Households that don't want to weaken an ordinary wooden door with a mortise need a lock that goes on its room side. The product is a surface rim lock with a latch, a deadbolt and a keeper for the jamb. Shutting the door must latch it. One key must work from both sides: it throws and withdraws the deadbolt, then draws the latch. From inside, the latch must also open without a key. A wire pushed through the keyhole must not reach the works.

The door opens into the room. One 30 mm round hole goes through it, centred 45 mm from the lock's face on the door's edge. The keeper stands 3 mm from that face. The lock lives indoors, but its outer keyhole may get wet.

The maker presses and assembles door hardware. Assembly is by hand at benches, and there is no welding line.

| Need | Target or limit |
|---|---|
| Volume | 60,000 a year |
| Factory cost, with keeper and one key | €13 |
| Mass, with keeper and one key | 1.5 kg at most |
| Door thickness | 40 to 48 mm |
| Outer keyhole's face | 0 to 12 mm proud of the door |
| Room on the door, bolts withdrawn, handle anywhere in its travel | 135 high, 95 wide, 65 mm deep without key |
| Deadbolt throw | 15 mm or more in one key turn |
| Load on thrown deadbolt (EN 12209, grade 1) | 1 kN on its end, 3 kN on its side |
| Key torque in use | 1.5 N m at most, also with a seal pressing the door by 60 N |
| Forced key | 2.5 N m without damage |
| Push to shut the door | 40 N at most |
| Push on the outer keyhole | 400 N without lasting bend |
| Different keys | 2,500 or more |

**Design reasoning**

**What the shut door asks of the lock**

1. **Load cases.** The deadbolt takes 1 kN on its end and 3 kN on its side. The key gives 1.5 N m in use and 2.5 N m when forced. The outer cylinder may be pushed in with 400 N. Each load needs a path into the case, and those from the door must not hang on the key's mechanism.

2. **A separate tumbler locks the bolt.** The cheaper way is to let the cam's finger stay in the bolt and block it. Then 1 kN acts 4.7 mm up a 5 mm finger: 1,000 × 4.7 / 12.27 = 383 MPa, too much for a pressed and sintered part. Instead a sliding tumbler stands behind a stump on the bolt. The finger lifts it 8 mm, and its tooth, which overlaps the stump by 4.5 mm, clears. The stump's 3.5 mm ends see 1,000 / (2 × 9.6) = 52 MPa in shear. Two 6 mm posts take the load from the tumbler, about 500 N each.

3. **A bed plate under the posts.** The floor alone is thin for two bending posts. Folding the whole case from 4.94 mm steel would add about 0.4 kg and break the mass limit. A 3.04 mm plate clamped under the posts' collars stiffens only the place that needs it.

**Two keys' worth of motion in 26 mm**

4. **Two single cylinders.** The outer cylinder reaches 49 mm from the case's rim, which suits every door from 40 to 48 mm. Each cylinder turns its own cam, and the two fingers stop 0.3 mm short of the middle plane, so one works while the other stays locked.

5. **A bolt built round that middle plane.** A solid bar would put the tumbler on one side, out of reach of one finger. So the bolt is a 38.1 × 7.94 mm S355 head with a milled tongue and a 2.28 mm S355 plate riveted to each side. The 3.42 mm tumbler slides between the plates, and each finger overlaps it by 1.4 mm. Each finger also has its own plate's notch and carries the bolt 18 mm. The full bar runs on through the forend, where a side load bends it by 3,000 × 4 / 400 = 30 MPa.

6. **A transfer lever that rides on the bolt.** The latch is out of the finger's reach, so a lever must join them. Pivoted on the case, its foot would always lie in the finger's circle and would stop the key 28° into the unlocking turn. Pivoted on the bolt, the lever stays 3.4 mm outside the circle while the bolt is out, and its foot enters it only when the bolt is in. Another 28° of key then draws the latch.

7. **Five pins of five depths.** That gives 3,125 codes; four pins give only 625. The plug sits 4.5 mm off the body's centre. Centred, it would leave the pin springs 3.2 mm, of which the pins' lift takes 2.4; the 0.8 left is less than the spring's solid height of 2 mm.

8. **One sleeve closes all five chambers.** Separate stoppers would mean 600,000 tiny pieces a year. A brass tube over each body does the job in one press, which serves the cost aim.

9. **A solid cam shuts the keyway.** Its 17 mm boss covers the 14 mm bore, so a wire stops there. The boss also runs behind the body and holds the plug in.

**Shutting, and opening without a key**

10. **The latch.** It travels 13 mm and has a 48° bevel toward the door side. Its spring is 35 mm free and 27.6 mm fitted; with 14 turns of 0.7 mm wire (0.457 N/mm) it pushes 3.4 N at rest and 9.3 N drawn. A zinc casting gives the bevel, the cores and the stem's slot in one shot, where a steel block would need milling on several faces. A folded stem joins it to the spring, the lever and the handle.

11. **A sliding pull.** It is screwed straight to the stem and needs no gearing. Its boss meets the end of the floor slot when the latch is flush with the forend. The pull then reaches 83.7 mm from the forend's face, inside the 95 allowed, so the case itself need be only 78 wide.

**The box and its cover**

12. **Folded trays of 1.9 mm steel for case and keeper.** At 3 mm the two would gain about 0.3 kg and bring the lock to about 1.6 kg, over the limit. The forend reaches 15 mm over the door's edge, so screws hold in two directions.

13. **A cover that carries the outer cylinder.** It is 1.52 mm sheet on two tapped posts. Two plain pillars and the lower post stand round the cylinder and take a push on it.

**Making at 60,000 a year**

- Case, keeper, cover, stem, tail plates, tumbler, lever and bed plate: stamped. Bends are round, and open corners or reliefs free them. The lever lies along its strip, so that its foot, in S500MC, bends across the rolling direction to a 4 mm radius.
- Deadbolt head: bright flat bar in stock section; only the tongue, its scallop and the chamfers are milled.
- Latch head and pull: zinc die casting with draft and cores, then drilled or tapped.
- Posts, pillars and rivets: cold headed in soft C10C, then set. This replaces welding.
- Cams: pressed and sintered, one shape for both cylinders.
- Bodies, plugs, pins and drivers: machined from brass. Sleeves: brass tube. Spacer: sawn steel tube.
- Key: nickel silver blank, milled with pointed cutters.
- Springs: coiled from stainless wire.
- The deadbolt head, the inner sheet parts, the headed parts and the spacer are zinc plated, the cams blackened; case, keeper, latch head, pull and the cylinders' bodies, sleeves and plugs are chromed.
- Bought: seven M3 × 8 and four M3 × 10 countersunk screws, and one 3 × 20 spring pin.

**Assembly**

1. Rivet the lever to one tail plate, as the tumbler will cover its pivot. Lay on the bolt head, the tumbler and the second plate, and set the stump and the two plain rivets; hook in the lever's spring.
2. Press the sleeves on. Load springs and drivers from the bore, and slide in the plugs with their key pins.
3. Rivet posts and pillars through the case, with the bed plate under the posts; screw the inner cylinder on.
4. Lay the bolt in, pushed back 20.1 mm, and slide it out through the forend. Then screw on the inner cam.
5. Pin the stem to the latch head and lay them in. Add pull, latch spring, spacer and tumbler spring.
6. Screw the outer cylinder and its cam to the cover, lower the cover and drive its two screws.
7. Try both bolts from both sides and pack with the keeper.

**Check against the brief**

- Volume: not shown. The dies and processes above suit 60,000 a year, but the bench time for each lock must be worked out.
- Cost: not costed. Stock bar, shared cams and posts, sleeves and riveting serve it, but the €13 stays open until all pieces and the bench work are priced.
- Mass: met, 1.32 kg.
- Door thickness and keyhole face: met. The plug's face stands 2 to 10 mm proud.
- Room: met, 120 high, 83.7 wide with the pull drawn, 58.6 deep.
- Throw: met, 18 mm in one turn.
- Keeper's 3 mm gap: met. Past it the deadbolt still reaches 18 − 3 = 15 mm and the latch 13 − 3 = 10 mm.
- Deadbolt loads: to be tested. First yield is estimated at 1.15 times the end load and 1.1 times the side load, where 1.5 is usual. A harder kick bends the tail plates. Before release they, and whatever yields first under the end load, must be made stronger.
- Key torque: met by estimate with a free door, **missed** with a 60 N seal. The key gives about 53 N at the stem and the spring takes 9; a dry latch under about 50 N or more of door pressure needs the rest and more. The user must pull the door to. Before release the transfer lever's ratio must change to give at least 9 + 44 × 60 / 50 = 62 N at the stem over the latch's full 13 mm. A forced key could then bring the lever to 320 × 62 / 53 = 374 MPa, past the 355 of S355, so it is made of S500MC, which yields at 500. The new ratio must be tried against a 60 N seal and with a forced key. The model still has the old ratio.
- Forced key: to be tested. The lever is estimated at 320 MPa against 500.
- Push to shut: to be tested; estimated at 30 N dry.
- Push on the outer keyhole: to be tested; estimated limit 500 N.
- Different keys: met, 3,125.
- Door's hole: met. The cylinder is 28.6 mm across and centred 45 mm from the lock's face.
- Latching, and opening from inside without a key: met by the sprung latch and its pull.
- Wire through the keyhole: met by the cam.
- Wet outer keyhole: to be tested. Brass, chrome and stainless springs resist rust, but nothing seals the keyway's mouth, and water in it can reach the blackened steel cam. The cam needs a finish that resists rust.

Still open: with the key in, the key pins' tops end only 0.03 mm short of the bore, so the tolerances of key, pins and plug must be added up.

Accepted trade-offs: no spring turns the plugs home, and the lock claims no attack-resistance grade.

design.py (build123d, millimetres) builds the pieces and their assembly, and ends with product, the parts list, where each made piece names the folder of its shop programs. Its other words: bodies: what moves as one, the first standing still; joins: how the copies of a body hold; joints: a tree, each at 0 in the pose drawn; after: joints that move first; flexible: thin and springy; stops: copies that meet at the end of a range; followers: pushed along until they touch; springs: their two ends; order: each copy with the way it comes from, and how far; show: about six seconds of the product at work; stands: false if it is held, hung or bolted down; mounted: what a wall, door or bench holds; comes_out: pulls right out; pushed: stays until it is moved on; yearly: how many are made in a year; spec: the ratings, loads, sizes and flows of such a product; aside: pushed off its place meanwhile. Part 1 of 2:

FILE: design.py
"""Surface rim lock: spring latch with a pull, deadbolt, two five-pin dimple cylinders and a box keeper."""
from math import asin, cos, degrees, radians, sin, sqrt, tan

from build123d import *


# The lock is drawn on its back: x from the forend, y up the case, z from the room face toward the door.
# Case and keeper
HEIGHT, WIDTH, SHEET, BEND_R = 120, 78, 1.9, 1
DEPTH = 27
FOREND, KEEPER_WALL, KEEPER_WIDTH = DEPTH + 15, DEPTH + 18, 33
CORNER = SHEET + BEND_R  # where the flat floor begins
SEAM = 0.3  # gap between two walls
EAR = CORNER + 0.5  # below this height the corners are open, as relief for the bends
FIX_D, FIX_SINK, FIX_EDGE, FIX_PITCH, KEEPER_FIX_X = 5.3, 8, 6.7, 103.8, 8.1  # for 4.5 wood screws in the floors (M5 passes, ISO 273 fine), 4 in the walls
FIX_YS = [(HEIGHT - FIX_PITCH) / 2, (HEIGHT + FIX_PITCH) / 2]
WALL_FIX_YS, WALL_FIX_EDGE = [HEIGHT / 2 + i * 42 for i in (-1, 0, 1)], 8.5
KEEPER_AT, KEEPER_TURN = -63.3, 3.5
BACKSET, PLUG_Y, POST_YS = 45, 23.5, (48, 70.5)
LATCH_Y, BOLT_Y = 96.5, 40
SLIP, PLAY, GAP = 0.1, 0.15, 0.3  # room beside machined, punched and folded faces

# Screws: ISO 7046 M3 x 8, and M3 x 10 for the cams; holes to ISO 273, coarse
SCREW_D, SCREW_L, CAM_SCREW_L, SCREW_HEAD, SCREW_SINK, SCREW_HOLE = 3, 8, 10, 5.5, 6.3, 3.6
COVER_SINK = 5.8  # the thin cover keeps a land under its countersinks
PROUD = (SCREW_SINK - COVER_SINK) / 2  # the heads stand so far out of the cover
TAP_DRILL, TAP_MOUTH, TAP_DEPTH, CAM_TAP_DEPTH, TAP_ROOM = 2.5, 3.4, 8, 5.6, 1.5

# Cover
COVER_T, COVER_R = 1.52, 0.8
COVER_Z = DEPTH - 1 - COVER_T  # its inner face
COVER_LEFT, COVER_RIGHT, COVER_EDGE = 3, 75.4, 2.6
NOTCH_X, NOTCH_Y, NOTCH_R = 67.7, 12.3, 4.5  # corner notches for the fixing screws
LEG_X, LEG_ROOT, LEG_RELIEF = SHEET + GAP, 4.6, 2.2
LEGS = [(3.4, 12), (69, 80), (HEIGHT - 12, HEIGHT - 3.4)]
LEG_L = COVER_Z - 2.25  # the legs stand in the forend's bend
WINDOW_X, WINDOW_H = (19.5, 30.5), 16
TAB_W, TAB_END, TAB_ROOT, TAB_ANGLE, TAB_SLOPE, TAB_CORNER = 8.7, 25, 29.7, 60, 1.6, 0.8
TAB_ARC = (COVER_R + COVER_T / 2) * tan(radians(TAB_ANGLE / 2))
TAB_DROP = (TAB_SLOPE + 2 * TAB_ARC) * sin(radians(TAB_ANGLE))
TAB_RUN = (TAB_SLOPE + 2 * TAB_ARC) * cos(radians(TAB_ANGLE))
BRIDGE_L, BRIDGE_W, BRIDGE_H = 8, 4, 1  # a flat crest between ramps of 45 degrees
BRIDGES = [(BACKSET + side * 18.2, sum(POST_YS) / 2) for side in (-1, 1)]
PILLARS = [(BACKSET + side * 14, 6) for side in (-1, 1)]  # with the lower post they bear the cover all round the cylinder
PILLAR_D, PILLAR_SPIGOT = 6, 4

# Deadbolt: a head of 1 1/2 x 5/16 inch bright flat
THROW, BOLT_H, BOLT_T, OPENING_PLAY = 18, 38.1, 7.938, 0.3
BOLT_CHAMFER = 0.5  # it clears the round corners of the punched opening
MID = (COVER_Z + COVER_T) / 2  # the two cams meet here
TONGUE_X, TONGUE_T, TONGUE_R, TAIL_T, TAIL_END = (4.5, 15.7), 3.75, 0.4, 2.28, 52.5  # the full bar runs on through the forend
SCALLOP_X, SCALLOP_R, SCALLOP_RUN = 11.5, 7.5, 7  # room in the tongue for the tumbler's toe
TAIL_GUSSET = 12.3  # the tail plates narrow gently behind the tongue, where a side load bends them most
TAIL_ZS = (MID - TONGUE_T / 2 - TAIL_T, MID + TONGUE_T / 2)
RIVET_D, RIVET_END, RIVET_HEAD, RIVET_HEAD_H, RIVET_X = 5, 3.5, 5.2, 1.6, 10.2
HEAD_RIVETS = [(RIVET_X, BOLT_Y + side * 13) for side in (-1, 1)]  # 1.5 diameters from every edge of the tongue
STUMP, OVERRUN = (BACKSET + 0.3, 59.5), 0.3  # the bolt has this much room past each end of its throw
FITTING = THROW + SHEET + 0.2  # pushed back so far, the bolt drops in behind the forend
POST_D, POST_COLLAR, POST_SPIGOT, POST_HEAD, POST_HEAD_H = 6, 8.4, 5, 7, 0.9
POST_STEP = TAIL_ZS[0] - 2 * SLIP
BED_T, BED_X, BED_Y = 3.04, (4.5, 74.5), (42.4, 79.4)  # clamped under the posts' collars, the bed plate spreads their load over the floor
SPACER_D, SPACER_WALL, SPACER_L = 9.525, 1.6, 7.1
SLOT_R = POST_D / 2 + PLAY

# Cam, and the notch and tumbler that it works
CRANK, FINGER_D, CAM_T, CAM_HUB, CAM_BOSS, CAM_ARM = 14.5, 5, 2.8, 17, 2.4, 8
END_FLOAT = 0.1  # each way: the plug's head and the cam's boss stand so far off the body when the pin chambers are in line
CAM_BACK, CAM_H = CAM_BOSS + CAM_T, MID - END_FLOAT - GAP
CAM_SCREWS, CAM_SCREW_HOLE, CAM_LAND, CAM_SINK_H = [(0, -4.2), (0, 4.2)], 3.2, 0.25, 1.7  # each countersink ends in a flat land
DOG_X, DOG_W, DOG_H = (-4.75, 2.35), 3.5, 1.4  # the cam's dog fits the plug's slot one way round only
TALON_Y, TUMBLER_Y, TALON_R = PLUG_Y + 11, PLUG_Y + 9, 1.2  # the finger lifts the tumbler before it meets the tail
SWEEP = CRANK + FINGER_D / 2
TALON_W = 2 * (sqrt((SWEEP + TALON_R) ** 2 - (TALON_Y + TALON_R - PLUG_Y) ** 2) - TALON_R) - THROW
LIFT = PLUG_Y + SWEEP - TUMBLER_Y + GAP
TUMBLER_T, TUMBLER_RAIL, TUMBLER_TOP, TUMBLER_EYE = 3.42, 5.5, 82, 4
COIL_WIRE, COIL_R, COIL_PITCH, COIL_TURNS, COIL_LEG, COIL_HOOK = 0.8, 4, 1.2, 3, 16, 8
COIL_Z, COIL_BEND, COIL_TAIL = COVER_Z - 1.4, 1.6, 23
COIL_LEAN = degrees(asin((COIL_R + (SPACER_D + COIL_WIRE) / 2) / (POST_YS[1] - POST_YS[0])))
COIL_ANGLE = 360 * COIL_TURNS + 270 + COIL_LEAN
TUMBLER_SPRING = (COIL_WIRE, COIL_R, COIL_PITCH, COIL_ANGLE, COIL_BEND, COIL_TAIL, 0, COIL_LEG, COIL_HOOK)
EYE_AT = (BACKSET + COIL_LEG, POST_YS[1] - COIL_R + (TUMBLER_EYE - COIL_WIRE) / 2)  # the spring's hook bears on its lowest point

# Transfer lever, drawn about its pivot; it swings between the two rivets of the bolt head, and its spring holds it against the upper one
LEVER_T, LEVER_W, LEVER_LEAN, LEVER_TIP = 2.28, 5.5, 16, (7, 62)
PIVOT, LEVER_R, LEVER_KNEE, LEVER_NECK, LEVER_NOSE, LEVER_SWING = (18, BOLT_Y), 4, (-9.4, 36), 14, 4.2, 14.5
LEVER_BACK = RIVET_X + RIVET_HEAD / 2 - PIVOT[0]
FOOT_LEFT = (Vector(HEAD_RIVETS[0]) - Vector(PIVOT)).rotate(Axis.Z, LEVER_SWING).X + RIVET_HEAD / 2
FOOT_W, FOOT_Y, FOOT_H = 7.9, -29.7, 10.5  # with the latch drawn, the foot still stands well inside the finger's circle
FOOT_X = (FOOT_LEFT, FOOT_LEFT + FOOT_W)
LEVER_Z = TAIL_ZS[0] - PLAY - LEVER_T
PIVOT_HEAD, PIVOT_HEAD_H, PIVOT_SINK = 7, 3.6, 5.2  # the lever's spring is coiled round this head
RETURN_WIRE, RETURN_R, RETURN_PITCH, RETURN_ANGLE, RETURN_BEND = 0.7, 4.1, 1.1, 810, 1
RETURN_Z, RETURN_TAIL, RETURN_LEG, RETURN_HOOKS, HOOK_HOLE = 3.2, PIVOT[0] - RIVET_X, 7, (7.7, 2.8), 2.4
LEVER_SPRING = (RETURN_WIRE, RETURN_R, RETURN_PITCH, RETURN_ANGLE, RETURN_BEND, RETURN_TAIL, RETURN_HOOKS[0], RETURN_LEG, RETURN_HOOKS[1])
HOOK_OFFSET = RETURN_R - (HOOK_HOLE - RETURN_WIRE) / 2  # each hook bears on the outer side of its hole
TAIL_EYE, LEVER_EYE = (RIVET_X, PIVOT[1] + HOOK_OFFSET), (HOOK_OFFSET, -RETURN_LEG)

# Latch
STROKE, LATCH_H, STEM_T, STEM_R = 13, 18.5, 2.28, 1.2
LATCH_T, LATCH_END, LATCH_SHOULDER, LATCH_WALL = 15, 9.5, 21, 1.8
LATCH_Z = COVER_Z - GAP - LATCH_T / 2  # the cover guides the head behind the forend
BEVEL_LAND, BEVEL_END, BEVEL_ANGLE, BEVEL_KNEE, BEVEL_R, EASE_X = 1, -1.5, 48, -10.5, 20, -5.5
LATCH_PIN_X, LATCH_PIN_D, LATCH_PIN_L = 6.2, 3, 20
STEM_FRONT, STEM_BACK, STEM_LEDGE = COVER_Z - TAB_DROP - GAP, LATCH_Z - LATCH_T / 2 + GAP, 2.6
STEM_LUG, STEM_SHOULDER, STEM_END, STEM_TAIL_W, SPRING_Z = 44.7, 48.5, 59.5, 5, 16.8
FLANGE_W, FLANGE_L, FLANGE_HOLE = 12, 15.5, 10.2
PULL_AT = (STEM_LUG + FLANGE_W / 2, LATCH_Y + STEM_T / 2 - FLANGE_HOLE)
PULL_L, PULL_W, PULL_T, GRIP_T, GRIP_H, BOSS_L, BOSS_W = 40, 18, 2, 6.2, 12, 10, 6.4
BOSS_H = SHEET + GAP
PULL_SLOT = (PULL_AT[0] + (STROKE - 0.2) / 2, BOSS_L + STROKE + 0.2, BOSS_W + 0.4)  # middle, length, width
LATCH_SPRING_D, LATCH_SPRING_WIRE, LATCH_SPRING_FREE, LATCH_SPRING_L = 7.6, 0.7, 35, WIDTH - SHEET - STEM_SHOULDER
PEG_D, PEG_H = 5.5, 1.1

# Cylinders, drawn about the plug's axis: z from the sheet to the face, pins toward +y
CYLINDER_D, ECCENTRIC, OUTER_L, FACE_R = 28.575, 4.5, 50, 0.8
INNER_L, FLANGE_T = 30.5, 2.5
SLEEVE_BORE, SEAT_L = 26.9, 22  # the sleeve is pressed onto a seat that takes in all the pin chambers
SEAT_D, BARREL_D = SLEEVE_BORE + 0.05, SLEEVE_BORE - SLIP
BORE, PLUG_D, PLUG_LEAD, CAM_HOLE = 14, 13.94, 0.3, CAM_HUB + 0.4
RECESS_D, RECESS_H, PLUG_HEAD, PLUG_PROUD, PLUG_CHAMFER, MOUTH_W = 15, 2, 14.85, 1, 1, 3.6
CYLINDER_SCREWS = [(-10, 8.7), (10, 8.7)]
KEYWAY_H, KEYWAY_END, KEY_X = 2.8, 2.45, -2.25
WARD_X, WARD_ROOT, WARD_TIP, WARD_H = 1.2, 1.5, 0.5, 0.95
CHAMBER_D, PIN_D, NOSE_HOLE, NOSE_D, NOSE_FLAT, NOSE_FLOOR = 3, 2.9, 2, 1.9, 0.4, 0.3
PIN_FIRST, PIN_PITCH, PIN_SEAT, PIN_CROWN, PIN_DOME, DRIVER_L, DRIVER_ENTRY, DRIVER_CHAMFER = 4.7, 4, 2.6, 0.8, 0.25, 4, 0.8, 0.05
DIMPLES = {"A": 0.2, "B": 0.6, "C": 1.0, "D": 1.4, "E": 1.8}  # five depths on five pins give 3125 codes
CODE = "BDAEC"  # each lock is pinned, and its key is cut, to its own code from the maker's list
KEY_T, KEY_W, KEY_L, KEY_NECK, BOW_D, BOW_Y, BOW_HOLE = 2.66, 9.2, 24.6, 13, 25, -18, 5
GROOVE_DEPTH, RAMP_DEPTH, KEY_BEVEL, KEY_OUT = 1.5, 2, 0.45, KEY_L - 4
SHEAR = PLUG_D / 2
PIN_LENGTHS = {size: SHEAR - KEY_T / 2 + depth - NOSE_FLAT / 2 for size, depth in DIMPLES.items()}
STACK_L = max(PIN_LENGTHS.values()) + DRIVER_L  # a short pin has a long driver
PIN_REST = SHEAR - DRIVER_ENTRY - max(PIN_LENGTHS.values())  # with no key in, all tips hang level here
PIN_SPRING_D, PIN_SPRING_WIRE, PIN_SPRING_COILS, PIN_SPRING_FREE = 2.7, 0.25, 8, 9.5
PIN_SPRING_L = ECCENTRIC + SLEEVE_BORE / 2 - 0.07 - PIN_REST - STACK_L
PIN_YS = [PIN_FIRST + i * PIN_PITCH for i in range(len(CODE))]  # from the key's shoulder
KEY_CUTS = [(y, DIMPLES[size]) for y, size in zip(PIN_YS, CODE)]
BOW_HOLE_Y = BOW_Y - BOW_D / 2 + BOW_HOLE + 1.5

BASE = (Align.CENTER, Align.CENTER, Align.MIN)
TOP = (Align.CENTER, Align.CENTER, Align.MAX)

# Outlines of the flat pieces: corners as (x, y, radius)
TALON_X = BACKSET - THROW / 2
TAIL_OUTLINE = [
    (TONGUE_X[0] + TONGUE_R, BOLT_Y - BOLT_H / 2 + SLIP, 1.2), (TONGUE_X[1], BOLT_Y - BOLT_H / 2 + SLIP, 3), (TONGUE_X[1] + TAIL_GUSSET, TALON_Y, 6),
    (TALON_X - TALON_W / 2, TALON_Y, TALON_R), (TALON_X - TALON_W / 2, PLUG_Y + SWEEP + 0.5, 2.4),
    (TALON_X + TALON_W / 2, PLUG_Y + SWEEP + 0.5, 2.4), (TALON_X + TALON_W / 2, TALON_Y, TALON_R),
    (TAIL_END, TALON_Y, 2), (TAIL_END, STUMP[1] + 5.5, 3), (STUMP[0] - 6, STUMP[1] + 5.5, 3),
    (STUMP[0] - 12, BOLT_Y + BOLT_H / 2 - SLIP, 3), (TONGUE_X[0] + TONGUE_R, BOLT_Y + BOLT_H / 2 - SLIP, 1.2)]
TAIL_SLOT_X = (BACKSET - FITTING, BACKSET + OVERRUN - PLAY)  # centres of its ends

GATE_LOW, GATE_TOOTH, GATE_TOP = STUMP[1] - LIFT - RIVET_D / 2 - SLIP, STUMP[1] - 2, STUMP[1] + RIVET_D / 2 + 0.3
GATE_IN, GATE_STOP, GATE_END = [STUMP[0] + x for x in (THROW - RIVET_D / 2 - PLAY, THROW + RIVET_D / 2 + OVERRUN, FITTING + RIVET_D / 2 + 2 * GAP)]
GATE_CROWN, TUMBLER_LEFT, TUMBLER_BAY = POST_YS[1] + POST_D / 2, BACKSET - 13, TONGUE_X[1] + FITTING + GAP
TUMBLER_OUTLINE = [
    (TUMBLER_LEFT, TUMBLER_Y, 1.6), (BACKSET + 16, TUMBLER_Y, 4), (GATE_END + TUMBLER_RAIL, GATE_LOW - TUMBLER_RAIL, 4),
    (GATE_END + TUMBLER_RAIL, TUMBLER_TOP, 12), (TUMBLER_LEFT, TUMBLER_TOP, 6), (TUMBLER_LEFT, TUMBLER_Y + 35, 10),
    (TUMBLER_BAY, TUMBLER_Y + 22, 10), (TUMBLER_BAY, TUMBLER_Y + 9, 3), (TUMBLER_LEFT, TUMBLER_Y + 5.5, 2)]
TUMBLER_GATE = [  # a slot for the posts, and a tooth that the stump passes when it is lifted
    (BACKSET - SLOT_R, POST_YS[0] - LIFT - POST_D / 2, 3), (BACKSET + SLOT_R, POST_YS[0] - LIFT - POST_D / 2, 3),
    (BACKSET + SLOT_R, GATE_LOW, 1.2), (GATE_END, GATE_LOW, 2.4), (GATE_END, GATE_TOOTH, 1.1), (GATE_STOP, GATE_TOOTH, 1.1),
    (GATE_STOP, GATE_TOP, 2), (GATE_IN, GATE_TOP, 2), (GATE_IN, GATE_TOOTH, 1.2), (BACKSET + SLOT_R, GATE_TOOTH, 1.2),
    (BACKSET + SLOT_R, GATE_CROWN, 3), (BACKSET - SLOT_R, GATE_CROWN, 3)]


def lever_tip(across, down):
    """A corner of the lever's leaning end."""
    corner = Vector(across * LEVER_W / 2, -down).rotate(Axis.Z, -LEVER_LEAN) + Vector(LEVER_TIP)
    return corner.X, corner.Y


LEVER_OUTLINE = [  # its round nose meets the stem's lug squarely; below its tip
    (FOOT_X[0], FOOT_Y + LEVER_R + LEVER_T, 0), (FOOT_X[1], FOOT_Y + LEVER_R + LEVER_T, 0), (7.2, -5, 20), (5.2, 2, 6), (1.6, 8, 8), (1.6, 18, 10),
    (LEVER_KNEE[0] + LEVER_W, LEVER_KNEE[1] - 8, 10), (LEVER_KNEE[0] + LEVER_W, LEVER_KNEE[1] - 1, 6), (*lever_tip(1, LEVER_NECK + 1), 10),
    (*lever_tip(1, 0), LEVER_NOSE), (*lever_tip(-1, 0), 1.2), (*lever_tip(-1, LEVER_NECK), 6), (LEVER_KNEE[0], LEVER_KNEE[1] + 1, 10),
    (LEVER_KNEE[0], LEVER_KNEE[1] - 8, 10), (LEVER_BACK, 16, 10), (LEVER_BACK, -3, 6), (FOOT_X[0], -9.5, 6)]

FLANGE_ROOT = SHEET + SLIP + STEM_T + STEM_R
STEM_TAIL = (SPRING_Z - STEM_TAIL_W / 2, SPRING_Z + STEM_TAIL_W / 2)
STEM_OUTLINE = [  # y is the height above the room face
    (STEM_LUG, FLANGE_ROOT, 0), (STEM_LUG + FLANGE_W, FLANGE_ROOT, 0), (STEM_LUG + FLANGE_W, STEM_TAIL[0] - 3, 1.2),
    (STEM_SHOULDER, STEM_TAIL[0] - 3, 1.2), (STEM_SHOULDER, STEM_TAIL[0], 0.4), (STEM_END, STEM_TAIL[0], 2), (STEM_END, STEM_TAIL[1], 2),
    (STEM_SHOULDER, STEM_TAIL[1], 0.4), (STEM_SHOULDER, STEM_FRONT, 0.6), (LATCH_END, STEM_FRONT, 1.2), (LATCH_END, COVER_Z - 2 * GAP, 1.2),
    (SHEET + SLIP, COVER_Z - 2 * GAP, 0.6), (SHEET + SLIP, STEM_BACK, 0.6), (STEM_LUG, STEM_BACK, 0.4)]

LEG_BEND = LEG_X + COVER_T + COVER_R
COVER_OUTLINE = [
    (LEG_ROOT, COVER_EDGE, 0), (NOTCH_X, COVER_EDGE, 0.8), (NOTCH_X, NOTCH_Y, NOTCH_R), (COVER_RIGHT, NOTCH_Y, 0.8),
    (COVER_RIGHT, HEIGHT - NOTCH_Y, 0.8), (NOTCH_X, HEIGHT - NOTCH_Y, NOTCH_R), (NOTCH_X, HEIGHT - COVER_EDGE, 0.8),
    (LEG_ROOT, HEIGHT - COVER_EDGE, 0)]
for (leg_below, leg_above) in [(LEGS[1], LEGS[2]), (LEGS[0], LEGS[1])]:  # a lip with a relief at each end, between two legs
    lip_top, lip_bottom = leg_above[0] - LEG_RELIEF, leg_below[1] + LEG_RELIEF
    COVER_OUTLINE += [(LEG_ROOT, lip_top, 0.7), (COVER_LEFT, lip_top, 0.7), (COVER_LEFT, lip_bottom, 0.7), (LEG_ROOT, lip_bottom, 0.7)]
COVER_WINDOW = [
    (WINDOW_X[0], LATCH_Y - WINDOW_H / 2, 1), (WINDOW_X[1], LATCH_Y - WINDOW_H / 2, 1), (WINDOW_X[1], LATCH_Y - TAB_W / 2, 0.7),
    (TAB_ROOT, LATCH_Y - TAB_W / 2, 0), (TAB_ROOT, LATCH_Y + TAB_W / 2, 0), (WINDOW_X[1], LATCH_Y + TAB_W / 2, 0.7),
    (WINDOW_X[1], LATCH_Y + WINDOW_H / 2, 1), (WINDOW_X[0], LATCH_Y + WINDOW_H / 2, 1)]

KEY_OUTLINE = [  # y from the shoulder to the tip, x from the line of the pins
    (KEY_X + side * half, y, r) for side in (1, -1) for half, y, r in [
        (BOW_D / 2, BOW_Y - BOW_D / 2, 10), (BOW_D / 2, -11, 6), (KEY_NECK / 2, -5, 3), (KEY_NECK / 2, 0, 1.4), (KEY_W / 2, 0, 0.3), (KEY_W / 2, KEY_L, 1.4)][::side]]


def wards(side):
    """The keyway's upper (1) or lower (-1) edge; the lower is the upper turned about the key's middle."""
    ward = [(WARD_ROOT / 2, 0), (WARD_TIP / 2, WARD_H), (-WARD_TIP / 2, WARD_H), (-WARD_ROOT / 2, 0)]
    return [(KEY_X + side * (x + dx - KEY_X), side * (KEYWAY_H / 2 - dy)) for x in (WARD_X, -WARD_X) for dx, dy in ward]


KEYWAY = [(KEYWAY_END, -KEYWAY_H / 2), (KEYWAY_END, KEYWAY_H / 2), *wards(1), (-RECESS_D / 2, KEYWAY_H / 2), (-RECESS_D / 2, -KEYWAY_H / 2), *wards(-1)]

# Openings for the bolts: middle y, middle z, height, width
FOREND_OPENINGS = [(LATCH_Y, LATCH_Z, LATCH_H + 2 * OPENING_PLAY, LATCH_T + 2 * OPENING_PLAY), (BOLT_Y, MID, BOLT_H + 2 * OPENING_PLAY, BOLT_T + 2 * OPENING_PLAY)]
KEEPER_LIP = 25  # the openings' edge toward the door
KEEPER_OPENINGS = [  # the latch holds the door on its opening's edge, and the deadbolt then enters with room to spare
    (y, (edge + KEEPER_LIP) / 2, height, KEEPER_LIP - edge) for y, height, edge in [(LATCH_Y, 24, LATCH_Z - LATCH_T / 2 - GAP), (BOLT_Y, 43, MID - BOLT_T / 2 - 1.5)]]
CYLINDER_SCREW_HOLES = [(BACKSET + x, PLUG_Y + y) for x, y in CYLINDER_SCREWS]
POSTS = [(BACKSET, y) for y in POST_YS]


def outline(corners):
    """A face from corners (x, y, radius)."""
    with BuildSketch() as shape:
        Polygon(*[(x, y) for x, y, _ in corners], align=None)
        for x, y, radius in corners:
            if radius:
                fillet(shape.vertices().sort_by_distance((x, y, 0))[0], radius)
    return shape.face() if shape.face().normal_at().Z > 0 else -shape.face()


def fold(points, thickness, radius):
    """The section of a sheet that is bent along a middle line."""
    with BuildSketch() as section:
        with BuildLine():
            FilletPolyline(*points, radius=radius + thickness / 2)
        trace(line_width=thickness)
    return section.sketch


def turned(profile):
    """A round solid from corners (r, z)."""
    with BuildPart() as solid:
        with BuildSketch(Plane.XZ):
            Polygon(*profile, align=None)
        revolve(axis=Axis.Z)
    return solid.part


def countersink(sink, hole, thickness):
    """A 90 degree countersunk hole, down from z = 0."""
    return turned([(0, 0), (0, -thickness), (hole / 2, -thickness), (hole / 2, (hole - sink) / 2), (sink / 2, 0)])


def tapped_hole(depth=TAP_DEPTH):
    """A blind M3 hole with a chamfered mouth, up from z = 0."""
    return turned([(0, 0), (TAP_MOUTH / 2, 0), (SCREW_D / 2, (TAP_MOUTH - SCREW_D) / 2), (SCREW_D / 2, depth),
                   (TAP_DRILL / 2, depth), (TAP_DRILL / 2, depth + TAP_ROOM), (0, depth + TAP_ROOM + 0.3 * TAP_DRILL)])


def tray(width, left, right, openings):
    """Floor and four walls; the tall wall has the bolts' openings and three screw holes."""
    half = SHEET / 2
    face = Plane.YZ.offset(0 if left > right else width - SHEET)
    with BuildPart() as box:
        with BuildSketch(Plane.XZ.offset(-CORNER)):
            add(fold([(half, left), (half, half), (width - half, half), (width - half, right)], SHEET, BEND_R))
        extrude(amount=HEIGHT - 2 * CORNER, dir=(0, 1, 0))
        with BuildSketch(Plane.YZ.offset(CORNER)):
            add(fold([(half, DEPTH), (half, half), (HEIGHT - half, half), (HEIGHT - half, DEPTH)], SHEET, BEND_R))
        extrude(amount=width - 2 * CORNER, dir=(1, 0, 0))
        for x, top in [(half, left), (width - half, right)]:
            with Locations((x, HEIGHT / 2, EAR)):
                Box(SHEET, HEIGHT, top - EAR, align=BASE)
        with Locations((width / 2, half, EAR), (width / 2, HEIGHT - half, EAR)):
            Box(width - 2 * (SHEET + SEAM), SHEET, DEPTH - EAR, align=BASE)
        fillet([e for e in box.edges().filter_by(Axis.X) if e.center().Y % HEIGHT < 0.01 and e.center().Z > DEPTH - 1 and e.length < CORNER], 1)
        with BuildSketch(face):
            for y, z, height, across in openings:
                with Locations((y, z)):
                    RectangleRounded(height, across, half)
        extrude(amount=SHEET, mode=Mode.SUBTRACT)
        x, turn = (0, -90) if left > right else (width, 90)
        with Locations(*[Pos(x, y, max(left, right) - WALL_FIX_EDGE) * Rot(Y=turn) for y in WALL_FIX_YS]):
            add(countersink(FIX_SINK, FIX_D, SHEET), mode=Mode.SUBTRACT)
    return box.part


def make_case():
    with BuildPart() as case:
        add(tray(WIDTH, FOREND, DEPTH, FOREND_OPENINGS))
        with BuildSketch():
            with Locations(*[(WIDTH - FIX_EDGE, y) for y in FIX_YS]):
                Circle(FIX_D / 2)
            with Locations(*POSTS):
                Circle(POST_SPIGOT / 2 + SLIP / 2)
            with Locations(*PILLARS):
                Circle(PILLAR_SPIGOT / 2 + SLIP / 2)
            with Locations((BACKSET, PLUG_Y)):
                Circle(CAM_HOLE / 2)
            with Locations((PULL_SLOT[0], PULL_AT[1])):
                SlotOverall(*PULL_SLOT[1:])
        extrude(amount=SHEET, mode=Mode.SUBTRACT)
        with Locations(*[(x, y, SHEET) for x, y in CYLINDER_SCREW_HOLES]):
            add(countersink(SCREW_SINK, SCREW_HOLE, SHEET), mode=Mode.SUBTRACT)
        for x, mode in [(WIDTH - SHEET, Mode.ADD), (WIDTH, Mode.SUBTRACT)]:  # half-sheared peg for the latch spring
            with BuildSketch(Plane.YZ.offset(x)):
                with Locations((LATCH_Y, SPRING_Z)):
                    Circle(PEG_D / 2)
            extrude(amount=-PEG_H, mode=mode)
    return case.part


def make_keeper():
    with BuildPart() as keeper:
        add(tray(KEEPER_WIDTH, DEPTH, KEEPER_WALL, KEEPER_OPENINGS))
        with Locations(*[(KEEPER_FIX_X, y) for y in FIX_YS]):
            Hole(FIX_D / 2, depth=SHEET)
    return keeper.part


def make_cover():
    half, knee = COVER_T / 2, TAB_ROOT - TAB_ARC
    with BuildPart() as cover:
        with BuildSketch():
            add(outline(COVER_OUTLINE))
            add(outline(COVER_WINDOW), mode=Mode.SUBTRACT)
            with Locations((BACKSET, PLUG_Y)):
                Circle(CAM_HOLE / 2, mode=Mode.SUBTRACT)
        extrude(amount=COVER_T)
        for low, high in LEGS:
            with BuildSketch(Plane.XZ.offset(-low)):
                add(fold([(LEG_ROOT, half), (LEG_X + half, half), (LEG_X + half, -LEG_L)], COVER_T, COVER_R))
            extrude(amount=high - low, dir=(0, 1, 0))
        with BuildSketch(Plane.XZ.offset(TAB_W / 2 - LATCH_Y)):  # stepped tab over the latch stem
            add(fold([(TAB_ROOT + 1, half), (knee, half), (knee - TAB_RUN, half - TAB_DROP), (TAB_END, half - TAB_DROP)], COVER_T, COVER_R))
        extrude(amount=TAB_W, dir=(0, 1, 0))
        fillet(cover.edges().filter_by(Axis.Z).filter_by_position(Axis.X, TAB_END - SLIP, TAB_END + SLIP), TAB_CORNER)
        for z, mode in [(COVER_T, Mode.ADD), (0, Mode.SUBTRACT)]:  # lanced bridges
            with BuildSketch(*[Plane.YZ.shift_origin((0, y, z)).offset(x) for x, y in BRIDGES]):
                Trapezoid(BRIDGE_L, BRIDGE_H, 45, align=(Align.CENTER, Align.MIN))
            extrude(amount=BRIDGE_W / 2, both=True, mode=mode)
        with Locations(*[Pos(x, y, COVER_T) for x, y in POSTS], *[Pos(x, y) * Rot(X=180) for x, y in CYLINDER_SCREW_HOLES]):
            add(countersink(COVER_SINK, SCREW_HOLE, COVER_T), mode=Mode.SUBTRACT)
    return cover.part


BED_STEP = PIVOT[1] + RETURN_R + 1.1  # the lever's spring passes below this edge
BED_OUTLINE = [(BED_X[0], BED_Y[1], 3), (BED_X[0], BED_STEP, 3), (BACKSET - 5.3, BED_STEP, 3), (BACKSET - 2.3, BED_Y[0], 3), (BED_X[1], BED_Y[0], 3), (BED_X[1], BED_Y[1], 3)]


def make_bed_plate():
    with BuildPart() as bed:
        with BuildSketch():
            add(outline(BED_OUTLINE))
            with Locations(*POSTS):
                Circle(POST_SPIGOT / 2 + SLIP / 2, mode=Mode.SUBTRACT)
        extrude(amount=BED_T)
    return bed.part


POST_PROFILE = [(POST_SPIGOT / 2, SHEET + BED_T), (POST_COLLAR / 2, SHEET + BED_T), (POST_COLLAR / 2, POST_STEP),
                (POST_D / 2, POST_STEP), (POST_D / 2, COVER_Z), (0, COVER_Z)]


def make_post():
    with BuildPart() as post:
        add(turned([(0, -POST_HEAD_H), (POST_HEAD / 2 - 0.6, -POST_HEAD_H), (POST_HEAD / 2, 0), (POST_SPIGOT / 2, 0), *POST_PROFILE]))
        with Locations(Pos(Z=COVER_Z) * Rot(X=180)):
            add(tapped_hole(), mode=Mode.SUBTRACT)
    return post.part


PILLAR_PROFILE = [(PILLAR_SPIGOT / 2, SHEET), (PILLAR_D / 2, SHEET), (PILLAR_D / 2, COVER_Z), (0, COVER_Z)]


def make_pillar():
    return turned([(0, -POST_HEAD_H), (PILLAR_D / 2 - 0.6, -POST_HEAD_H), (PILLAR_D / 2, 0), (PILLAR_SPIGOT / 2, 0), *PILLAR_PROFILE])


def tube(diameter, wall, length):
    with BuildPart() as piece:
        Cylinder(diameter / 2, length, align=BASE)
        Hole(diameter / 2 - wall)
    return piece.part


def make_spacer():
    return tube(SPACER_D, SPACER_WALL, SPACER_L)


def make_bolt_head():
    with BuildPart() as head:
        for start, end, thickness in [(-THROW, TONGUE_X[0], BOLT_T), (*TONGUE_X, TONGUE_T)]:
            with Locations(((start + end) / 2, 0)):
                Box(end - start, BOLT_H, thickness)
        fillet([e for e in head.edges().filter_by(Axis.Y) if abs(e.center().X - TONGUE_X[0]) < SLIP and abs(e.center().Z) < TONGUE_T / 2 + SLIP], TONGUE_R)
        chamfer([e for e in head.edges() if abs(e.center().Z) > BOLT_T / 2 - SLIP and e.center().X < 0], BOLT_CHAMFER)
        with BuildSketch(Pos(SCALLOP_X + SCALLOP_R)):
            SlotCenterToCenter(SCALLOP_RUN, 2 * SCALLOP_R, rotation=90)
        extrude(amount=TONGUE_T, both=True, mode=Mode.SUBTRACT)
        with Locations(*[(x, y - BOLT_Y) for x, y in HEAD_RIVETS]):
            Hole(RIVET_END / 2 + SLIP / 2)
    return head.part


def make_bolt_tail():
    with BuildPart() as tail:
        with BuildSketch():
            add(outline(TAIL_OUTLINE))
            with Locations((sum(TAIL_SLOT_X) / 2, POST_YS[0])):
                SlotCenterToCenter(TAIL_SLOT_X[1] - TAIL_SLOT_X[0], 2 * SLOT_R, mode=Mode.SUBTRACT)
            with Locations(*HEAD_RIVETS, STUMP):
                Circle(RIVET_END / 2 + SLIP / 2, mode=Mode.SUBTRACT)
            with Locations(TAIL_EYE):
                Circle(HOOK_HOLE / 2, mode=Mode.SUBTRACT)
        extrude(amount=TAIL_T)
        with Locations((*PIVOT, TAIL_T)):
            add(countersink(PIVOT_SINK, RIVET_END + SLIP, TAIL_T), mode=Mode.SUBTRACT)
    return tail.part


RIVET_GRIP = TONGUE_T / 2 + TAIL_T
RIVET_PROFILE = [(RIVET_END / 2, RIVET_GRIP), (RIVET_HEAD / 2, RIVET_GRIP), (RIVET_HEAD / 2, RIVET_GRIP + RIVET_HEAD_H - 0.5),
                 (RIVET_HEAD / 2 - 0.5, RIVET_GRIP + RIVET_HEAD_H), (0, RIVET_GRIP + RIVET_HEAD_H)]


def make_rivet():
    """The stump: its shoulders keep the tail plates apart; both ends are set."""
    end = [(RIVET_D / 2, TONGUE_T / 2), (RIVET_END / 2, TONGUE_T / 2), *RIVET_PROFILE]
    return turned([(r, -z) for r, z in end[::-1]] + end)


def make_plain_rivet():
    """It clamps both tail plates to the tongue; its ready-made head is a stop for the transfer lever."""
    return turned([(r, -z) for r, z in RIVET_PROFILE[::-1]] + RIVET_PROFILE)


PIVOT_L = LEVER_T + 2 * PLAY
PIVOT_PROFILE = [(0, -PIVOT_L - PIVOT_HEAD_H), (PIVOT_HEAD / 2, -PIVOT_L - PIVOT_HEAD_H), (PIVOT_HEAD / 2, -PIVOT_L),
                 (RIVET_D / 2, -PIVOT_L), (RIVET_D / 2, 0), (RIVET_END / 2, 0)]


def make_pivot():
    """Set flush in the rear tail plate's countersink."""
    return turned([*PIVOT_PROFILE, (RIVET_END / 2, TAIL_T - (PIVOT_SINK - RIVET_END) / 2), (PIVOT_SINK / 2, TAIL_T), (0, TAIL_T)])


def make_tumbler():
    with BuildPart() as tumbler:
        with BuildSketch():
            add(outline(TUMBLER_OUTLINE))
            add(outline(TUMBLER_GATE), mode=Mode.SUBTRACT)
            with Locations(EYE_AT):
                Circle(TUMBLER_EYE / 2, mode=Mode.SUBTRACT)
        extrude(amount=TUMBLER_T)
    return tumbler.part


def spring_tips(wire, radius, pitch, angle, bend, tail, tail_hook, leg, hook):
    return Vector(radius, -tail, -tail_hook).rotate(Axis.Z, 270 - angle), Vector(leg, -radius, -pitch * angle / 360 - hook)


def torsion_spring(wire, radius, pitch, angle, bend, tail, tail_hook, leg, hook):
    """A tail, a coil that winds down from z = 0, and a leg along x; the hooks point down."""
    start, end = spring_tips(wire, radius, pitch, angle, bend, tail, tail_hook, leg, hook)
    with BuildPart() as spring:
        with BuildLine():
            coil = Helix(pitch, pitch * angle / 360, radius, mode=Mode.PRIVATE).mirror(Plane.XY).rotate(Axis.Z, 270 - angle)
            first = FilletPolyline(start, start + (0, 0, tail_hook), coil @ 0, radius=bend) if tail_hook else Line(start, coil @ 0)
            add(coil)
            FilletPolyline(coil @ 1, end + (0, 0, hook), end, radius=bend)
        with BuildSketch(Plane(start, z_dir=first % 0)):
            Circle(wire / 2)
        sweep(is_frenet=True)
    return spring.part


def make_tumbler_spring():
    """Its tail bears on the spacer, and its hook lies in the tumbler's eye."""
    return torsion_spring(*TUMBLER_SPRING)


def make_lever_spring():
    """One hook lies in the rear tail plate, the other in the transfer lever."""
    return torsion_spring(*LEVER_SPRING)


def make_transfer_lever():
    half = LEVER_T / 2
    with BuildPart() as lever:
        with BuildSketch():
            add(outline(LEVER_OUTLINE))
            Circle(RIVET_D / 2 + PLAY, mode=Mode.SUBTRACT)
            with Locations(LEVER_EYE):
                Circle(HOOK_HOLE / 2, mode=Mode.SUBTRACT)
        extrude(amount=LEVER_T)
        with BuildSketch(Plane.YZ.offset(FOOT_X[0])):  # the foot reaches into the paths of both cams
            add(fold([(FOOT_Y + LEVER_R + LEVER_T + 1, half), (FOOT_Y + half, half), (FOOT_Y + half, FOOT_H)], LEVER_T, LEVER_R))
        extrude(amount=FOOT_X[1] - FOOT_X[0], dir=(1, 0, 0))
    return lever.part

def latch_casting():
    parting, back, front = Plane.YZ.offset(SHEET), -LATCH_T / 2, LATCH_T / 2
    tip, slope = Vector(-STROKE, back + BEVEL_LAND), tan(radians(BEVEL_ANGLE))
    knee, ease, root = [Vector(x, front + (x - BEVEL_END) * slope) for x in (BEVEL_KNEE, EASE_X, BEVEL_END)]
    with BuildPart() as head:
        with BuildSketch(parting):
            RectangleRounded(LATCH_H, LATCH_T, 0.4)
        extrude(amount=STROKE + SHEET, dir=(-1, 0, 0), taper=0.8)
        with BuildSketch(Plane.XZ):  # bevel, which rounds over into a steeper facet at the tip
            with BuildLine():
                FilletPolyline(tip, knee, root, radius=BEVEL_R)
                Polyline(root, (-STROKE, front), tip)
            make_face()
        extrude(amount=LATCH_H, both=True, mode=Mode.SUBTRACT)
        chord = ease - tip
        with BuildSketch(Plane((tip.X, 0, tip.Y), x_dir=(0, 1, 0), z_dir=(chord.X, 0, chord.Y))):  # the bevel's eased edges
            Polygon((LATCH_H / 2, -0.1), (LATCH_H / 2, 1), (LATCH_H / 2 - 4.2, 1), align=None)
            mirror(about=Plane.YZ)
        extrude(amount=2 * STROKE, both=True, mode=Mode.SUBTRACT)
        with BuildSketch(parting):  # shoulder
            RectangleRounded(LATCH_SHOULDER, LATCH_T, 0.4)
        extrude(amount=LATCH_END - SHEET, taper=1.2)
        with BuildSketch(parting):  # slot for the stem
            Rectangle(STEM_T + 2 * SLIP, LATCH_T + 1)
        extrude(amount=LATCH_END - SHEET, taper=-1.5, mode=Mode.SUBTRACT)
        with BuildPart(mode=Mode.SUBTRACT) as cores:  # three cores that follow the bevel
            with BuildSketch(Plane.YZ.offset(LATCH_END)):
                with GridLocations(10.4, 0, 2, 1):
                    RectangleRounded(5, LATCH_T - 2 * LATCH_WALL, 1.2)
            extrude(amount=LATCH_END + STROKE - 4, dir=(-1, 0, 0), taper=1.6)
            with BuildSketch(parting):
                RectangleRounded(STEM_T, LATCH_T - 2 * STEM_LEDGE, 0.8)
            extrude(amount=SHEET + STROKE - 7, dir=(-1, 0, 0), taper=1.6)
            split(bisect_by=Plane((BEVEL_END, 0, front), z_dir=(slope, 0, -1)).offset(LATCH_WALL))
            fillet([e for e in cores.edges() if e.bounding_box().max.X < 0], 0.35)
    return head.part


def make_latch_head():
    with BuildPart() as head:
        add(latch_casting())
        with Locations(Pos(LATCH_PIN_X) * Rot(X=90)):
            Hole(LATCH_PIN_D / 2)
    return head.part


def make_latch_stem():
    half, lie = STEM_T / 2, SHEET + SLIP
    with BuildPart() as stem:
        with BuildSketch():
            add(outline(STEM_OUTLINE))
            with Locations((LATCH_PIN_X, LATCH_Z)):
                Circle(LATCH_PIN_D / 2, mode=Mode.SUBTRACT)
        extrude(amount=STEM_T)
        with BuildSketch(Plane.YZ.offset(STEM_LUG)):  # flange that rides on the case's floor
            add(fold([(FLANGE_ROOT + 1, half), (lie + half, half), (lie + half, FLANGE_L)], STEM_T, STEM_R))
        extrude(amount=FLANGE_W, dir=(1, 0, 0))
        with Locations(Pos(PULL_AT[0], lie + STEM_T, FLANGE_HOLE) * Rot(X=-90)):
            add(countersink(SCREW_SINK, SCREW_HOLE, STEM_T), mode=Mode.SUBTRACT)
    return stem.part


def pull_casting():
    with BuildPart() as pull:
        with BuildSketch():
            RectangleRounded(PULL_L, PULL_W, 5)
        extrude(amount=PULL_T, taper=5)
        with BuildSketch(Plane.XY.offset(PULL_T)):
            Ellipse(GRIP_T / 2, PULL_W / 2 - 2)
        with BuildSketch(Plane.XY.offset(PULL_T + GRIP_H)):
            Ellipse(GRIP_T / 2 - 0.5, PULL_W / 2 - 3)
        loft()
        fillet(pull.edges().group_by(Axis.Z)[-1], 0.8)
        fillet(pull.faces().filter_by(Plane.XY).sort_by(Axis.Z)[1].edges(), 0.8)
        with BuildSketch():
            SlotOverall(BOSS_L, BOSS_W)
        extrude(amount=BOSS_H, dir=(0, 0, -1), taper=2)
        fillet(pull.faces().filter_by(Plane.XY).sort_by(Axis.Z)[1].inner_wires()[0].edges(), 0.3)
        with Locations((0, 0, -BOSS_H)):  # cored for the tap drill
            Cone(1.15, 0.9, TAP_DEPTH, align=BASE, mode=Mode.SUBTRACT)
    return pull.part


def make_pull():
    with BuildPart() as pull:
        add(pull_casting())
        with Locations((0, 0, -BOSS_H)):
            add(tapped_hole(), mode=Mode.SUBTRACT)
    return pull.part


def pin_zs(length):
    return [length + SLIP - y for y in PIN_YS]


def cylinder_body(length):
    with BuildPart() as body:
        with Locations((0, ECCENTRIC)):
            Cylinder(BARREL_D / 2, length, align=BASE)
        with Locations((0, ECCENTRIC, length)):
            Cylinder(SEAT_D / 2, FLANGE_T + SEAT_L, align=TOP)
            Cylinder(CYLINDER_D / 2, FLANGE_T, align=TOP)
        fillet(body.edges().sort_by(Axis.Z)[-1], FACE_R)
        with Locations((0, 0, length)):
            CounterBoreHole(BORE / 2, RECESS_D / 2, RECESS_H)
        with Locations(*[Pos(Z=z) * Rot(X=-90) for z in pin_zs(length)]):
            Cylinder(CHAMBER_D / 2, CYLINDER_D, align=BASE, mode=Mode.SUBTRACT)
        with Locations(*CYLINDER_SCREWS):
            add(tapped_hole(), mode=Mode.SUBTRACT)
    return body.part


def plug(length):
    face, neck = length + PLUG_PROUD, length - RECESS_H + END_FLOAT
    with BuildPart() as core:
        add(turned([(0, face), (PLUG_HEAD / 2 - PLUG_CHAMFER, face), (PLUG_HEAD / 2, face - PLUG_CHAMFER), (PLUG_HEAD / 2, neck), (PLUG_D / 2, neck),
                    (PLUG_D / 2, PLUG_LEAD - END_FLOAT), (PLUG_D / 2 - PLUG_LEAD, -END_FLOAT), (0, -END_FLOAT)]))
        with BuildSketch(Plane.XY.offset(-END_FLOAT)):  # slot for the cam's dog
            SlotCenterPoint((KEYWAY_END - PLUG_D / 2, 0), (KEYWAY_END, 0), DOG_W + SLIP)
        extrude(amount=DOG_H + GAP, mode=Mode.SUBTRACT)
        with Locations(*[(x, y, -END_FLOAT) for x, y in CAM_SCREWS]):
            add(tapped_hole(CAM_TAP_DEPTH), mode=Mode.SUBTRACT)
        with Locations((0, 0, length + SLIP)):  # the key's shoulder stops in this slot
            Box(RECESS_D, MOUTH_W, PLUG_PROUD, align=BASE, mode=Mode.SUBTRACT)
        with BuildSketch():
            Polygon(*KEYWAY, align=None)
        extrude(amount=length + PLUG_PROUD, both=True, mode=Mode.SUBTRACT)
        with Locations(*[Pos(0, BORE / 2, z) * Rot(X=-90) for z in pin_zs(length)]):
            CounterBoreHole(NOSE_HOLE / 2, CHAMBER_D / 2, BORE / 2 - PIN_SEAT, depth=BORE / 2 - NOSE_FLOOR)
    return core.part


def make_outer_body():
    return cylinder_body(OUTER_L)


def make_inner_body():
    return cylinder_body(INNER_L)


def make_outer_plug():
    return plug(OUTER_L)


def make_inner_plug():
    return plug(INNER_L)


def sleeve_length(length):
    return length - FLANGE_T - SLIP


def sleeve(length):
    with BuildPart() as shell:
        Cylinder(CYLINDER_D / 2, sleeve_length(length), align=BASE)
        with Locations((0, 0, sleeve_length(length))):
            CounterSinkHole(SLEEVE_BORE / 2, SLEEVE_BORE / 2 + GAP, counter_sink_angle=60)
    return shell.part


def make_outer_sleeve():
    return sleeve(OUTER_L)


def make_inner_sleeve():
    return sleeve(INNER_L)


def make_key_pin(size):
    """Its tip is at z = 0. All noses are alike; the code is in the length of the head."""
    nose, top = PIN_SEAT - PIN_REST, PIN_LENGTHS[size]
    return turned([(0, 0), (NOSE_FLAT / 2, 0), (NOSE_D / 2, (NOSE_D - NOSE_FLAT) / 2), (NOSE_D / 2, nose), (PIN_D / 2, nose),
                   (PIN_D / 2, top - PIN_DOME), (PIN_CROWN / 2, top), (0, top)])


def make_driver(size):
    """Its top is at z = 0."""
    with BuildPart() as driver:
        Cylinder(PIN_D / 2, STACK_L - PIN_LENGTHS[size], align=TOP)
        chamfer(driver.edges().filter_by(GeomType.CIRCLE), DRIVER_CHAMFER)
    return driver.part


def make_pin_spring():
    return tube(PIN_SPRING_D, PIN_SPRING_WIRE, PIN_SPRING_L)


def make_latch_spring():
    return tube(LATCH_SPRING_D, LATCH_SPRING_WIRE, LATCH_SPRING_L)


def cam_outline():
    with BuildSketch() as plate:
        Circle(CAM_HUB / 2)
        with Locations((0, -CRANK / 2)):
            SlotCenterToCenter(CRANK, CAM_ARM, rotation=90)
        fillet(plate.vertices().filter_by_position(Axis.Y, -CAM_HUB / 2, -1), 3)
    return plate.sketch


def cam_dog():
    with BuildSketch() as dog:
        SlotCenterPoint((-sum(DOG_X) / 2, 0), (-DOG_X[0], 0), DOG_W)
    return dog.sketch


def make_cam():
    """Screwed to the plug's end at z = 0, its solid boss shuts the keyway."""
    with BuildPart() as cam:
        Cylinder(CAM_HUB / 2, CAM_BOSS, align=BASE)
        extrude(cam_dog(), amount=DOG_H, dir=(0, 0, -1))
        with BuildSketch(Plane.XY.offset(CAM_BOSS)):
            add(cam_outline())
        extrude(amount=CAM_T)
        with Locations((0, -CRANK, CAM_BACK)):
            Cylinder(FINGER_D / 2, CAM_H - CAM_BACK, align=BASE)
        fillet(cam.edges().filter_by(GeomType.CIRCLE).sort_by_distance((0, -CRANK, CAM_BACK))[0], 0.6)
        with Locations(*[(x, y, CAM_BACK) for x, y in CAM_SCREWS]):
            add(countersink(SCREW_SINK, CAM_SCREW_HOLE + 2 * CAM_LAND, CAM_SINK_H), mode=Mode.SUBTRACT)
            Hole(CAM_SCREW_HOLE / 2)
    return cam.part


def v_track(depth, angle, length=0):
    """What a pointed cutter takes away, down from z = 0 and along y."""
    flare = depth * tan(radians(angle / 2))
    floor = depth * (1 - 0.05 / flare)
    with BuildPart() as track:
        with Locations(*{(0, 0), (0, length)}):
            Cone(0.05, flare, floor, align=TOP)
        if length:
            with BuildSketch(Plane.XZ):
                Polygon((flare, 0), (-flare, 0), (-0.05, -floor), (0.05, -floor), align=None)
            extrude(amount=-length)
    return track.part


def make_key():
    """Reversible: both faces have the same five dimples, two grooves, lead-in ramp and bevelled tip."""
    with BuildPart() as key:
        with BuildSketch():
            add(outline(KEY_OUTLINE))
            with Locations((KEY_X, BOW_HOLE_Y)):
                Circle(BOW_HOLE / 2, mode=Mode.SUBTRACT)
        extrude(amount=KEY_T / 2, both=True)
        for face in (Pos(Z=KEY_T / 2), Pos(2 * KEY_X, 0, -KEY_T / 2) * Rot(Y=180)):
            for y, depth in KEY_CUTS:
                with Locations(face * Pos(Y=y) * Rot(Z=90)):
                    add(v_track(depth, 90), mode=Mode.SUBTRACT)
            with Locations(face * Pos(-WARD_X), face * Pos(WARD_X)):
                add(v_track(GROOVE_DEPTH, 60, KEY_L + 1), mode=Mode.SUBTRACT)
            for x, depth, length in [(WARD_X, RAMP_DEPTH, 2 * WARD_X), (0, KEY_BEVEL, KEY_W)]:
                with Locations(face * Pos(x, KEY_L) * Rot(Z=90)):
                    add(v_track(depth, 90, length), mode=Mode.SUBTRACT)
    return key.part


def make_screw(length):
    with BuildPart() as screw:
        add(turned([(0, 0), (0, -length), (SCREW_D / 2, -length), (SCREW_D / 2, (SCREW_D - SCREW_SINK) / 2), (SCREW_HEAD / 2, (SCREW_HEAD - SCREW_SINK) / 2), (SCREW_HEAD / 2, 0)]))
        with BuildSketch(Plane.XZ, Plane.YZ):  # cross recess Z1
            Polygon((1.6, 0), (-1.6, 0), (-0.6, -1.8), (0.6, -1.8), align=None)
        extrude(amount=0.4, both=True, mode=Mode.SUBTRACT)
        Cone(0.5, 1.1, 1.7, align=TOP, mode=Mode.SUBTRACT)
        with PolarLocations(1.9, 4, start_angle=45):
            Box(1.1, 0.2, 0.15, align=TOP, mode=Mode.SUBTRACT)
    return screw.part


def make_spring_pin():
    """As it sits in its hole; free, it is 3.4 across."""
    with BuildPart() as pin:
        Cylinder(LATCH_PIN_D / 2, LATCH_PIN_L)
        chamfer(pin.edges().filter_by(GeomType.CIRCLE), 0.3)
        Hole(LATCH_PIN_D / 2 - 0.6)
        Box(LATCH_PIN_D, 0.36, LATCH_PIN_L, align=(Align.MIN, Align.CENTER, Align.CENTER), mode=Mode.SUBTRACT)
    return pin.part


# Places: the lock stands upright with the door side toward -y
LOCK = Plane.XZ.location
OUTER = LOCK * Pos(BACKSET, PLUG_Y, COVER_Z + COVER_T)
INNER = LOCK * Pos(BACKSET, PLUG_Y) * Rot(Y=180)
CAMS = [place * Rot(Y=180) * Pos(Z=END_FLOAT) for place in (OUTER, INNER)]
STACKS = [(place * Pos(0, PIN_REST, z) * Rot(X=-90), size) for place, length in [(OUTER, OUTER_L), (INNER, INNER_L)] for z, size in zip(pin_zs(length), CODE)]
TUMBLER_SPRING_AT = LOCK * Pos(*POSTS[1], COIL_Z)
LEVER_SPRING_AT = LOCK * Pos(*PIVOT, RETURN_Z) * Rot(X=180) * Rot(Z=90)


def stacked(size, piece, height=0):
    """The copies of a pin or driver in the chambers of that size."""
    return [place * Pos(Z=height) * piece for place, letter in STACKS if letter == size]


if __name__ == "__main__":
    screw, cam_screw, rivet, post, pillar = make_screw(SCREW_L), make_screw(CAM_SCREW_L), make_plain_rivet(), make_post(), make_pillar()
    tail, cam, pin_spring = make_bolt_tail(), make_cam(), make_pin_spring()
    assembly = Compound(children=[
        LOCK * make_case(),  # Case-1
        LOCK * Pos(Z=COVER_Z) * make_cover(),  # Cover-1
        LOCK * Pos(KEEPER_AT) * Rot(Y=KEEPER_TURN) * make_keeper(),  # Keeper-1
        LOCK * Pos(Z=SHEET) * make_bed_plate(),  # Bed plate-1
        *[LOCK * Pos(x, y) * post for x, y in POSTS],  # Post
        *[LOCK * Pos(x, y) * pillar for x, y in PILLARS],  # Pillar
        LOCK * Pos(*POSTS[0], COVER_Z - SLIP - SPACER_L) * make_spacer(),  # Spacer-1
        LOCK * Pos(0, BOLT_Y, MID) * make_bolt_head(),  # Bolt head-1
        *[LOCK * Pos(Z=z) * tail for z in TAIL_ZS],  # Bolt tail
        *[LOCK * Pos(x, y, MID) * rivet for x, y in HEAD_RIVETS],  # Plain rivet
        LOCK * Pos(*STUMP, MID) * make_rivet(),  # Shoulder rivet-1
        LOCK * Pos(*PIVOT, TAIL_ZS[0]) * make_pivot(),  # Pivot rivet-1
        LOCK * Pos(*PIVOT, LEVER_Z) * make_transfer_lever(),  # Transfer lever-1
        LEVER_SPRING_AT * make_lever_spring(),  # Lever spring-1
        LOCK * Pos(Z=MID - TUMBLER_T / 2) * make_tumbler(),  # Tumbler-1
        TUMBLER_SPRING_AT * make_tumbler_spring(),  # Tumbler spring-1
        LOCK * Pos(0, LATCH_Y, LATCH_Z) * make_latch_head(),  # Latch head-1
        LOCK * Pos(0, LATCH_Y + STEM_T / 2) * Rot(X=90) * make_latch_stem(),  # Latch stem-1
        LOCK * Pos(LATCH_PIN_X, LATCH_Y, LATCH_Z) * Rot(X=90) * make_spring_pin(),  # Spring pin-1
        LOCK * Pos(STEM_SHOULDER, LATCH_Y, SPRING_Z) * Rot(Y=90) * make_latch_spring(),  # Latch spring-1
        LOCK * Pos(*PULL_AT, SLIP - GAP) * Rot(X=180) * make_pull(),  # Pull-1
        OUTER * make_outer_body(),  # Outer body-1
        INNER * make_inner_body(),  # Inner body-1
        OUTER * Pos(0, ECCENTRIC, SLIP) * make_outer_sleeve(),  # Outer sleeve-1
        INNER * Pos(0, ECCENTRIC, SLIP) * make_inner_sleeve(),  # Inner sleeve-1
        OUTER * make_outer_plug(),  # Outer plug-1
        INNER * make_inner_plug(),  # Inner plug-1
        *[place * cam for place in CAMS],  # Cam
        *[place * Pos(x, y, CAM_BACK) * cam_screw for place in CAMS for x, y in CAM_SCREWS],  # Cam screw
        *stacked("A", make_key_pin("A")),  # Key pin A
        *stacked("B", make_key_pin("B")),  # Key pin B
        *stacked("C", make_key_pin("C")),  # Key pin C
        *stacked("D", make_key_pin("D")),  # Key pin D
        *stacked("E", make_key_pin("E")),  # Key pin E
        *stacked("A", make_driver("A"), STACK_L),  # Driver A
        *stacked("B", make_driver("B"), STACK_L),  # Driver B
        *stacked("C", make_driver("C"), STACK_L),  # Driver C
        *stacked("D", make_driver("D"), STACK_L),  # Driver D
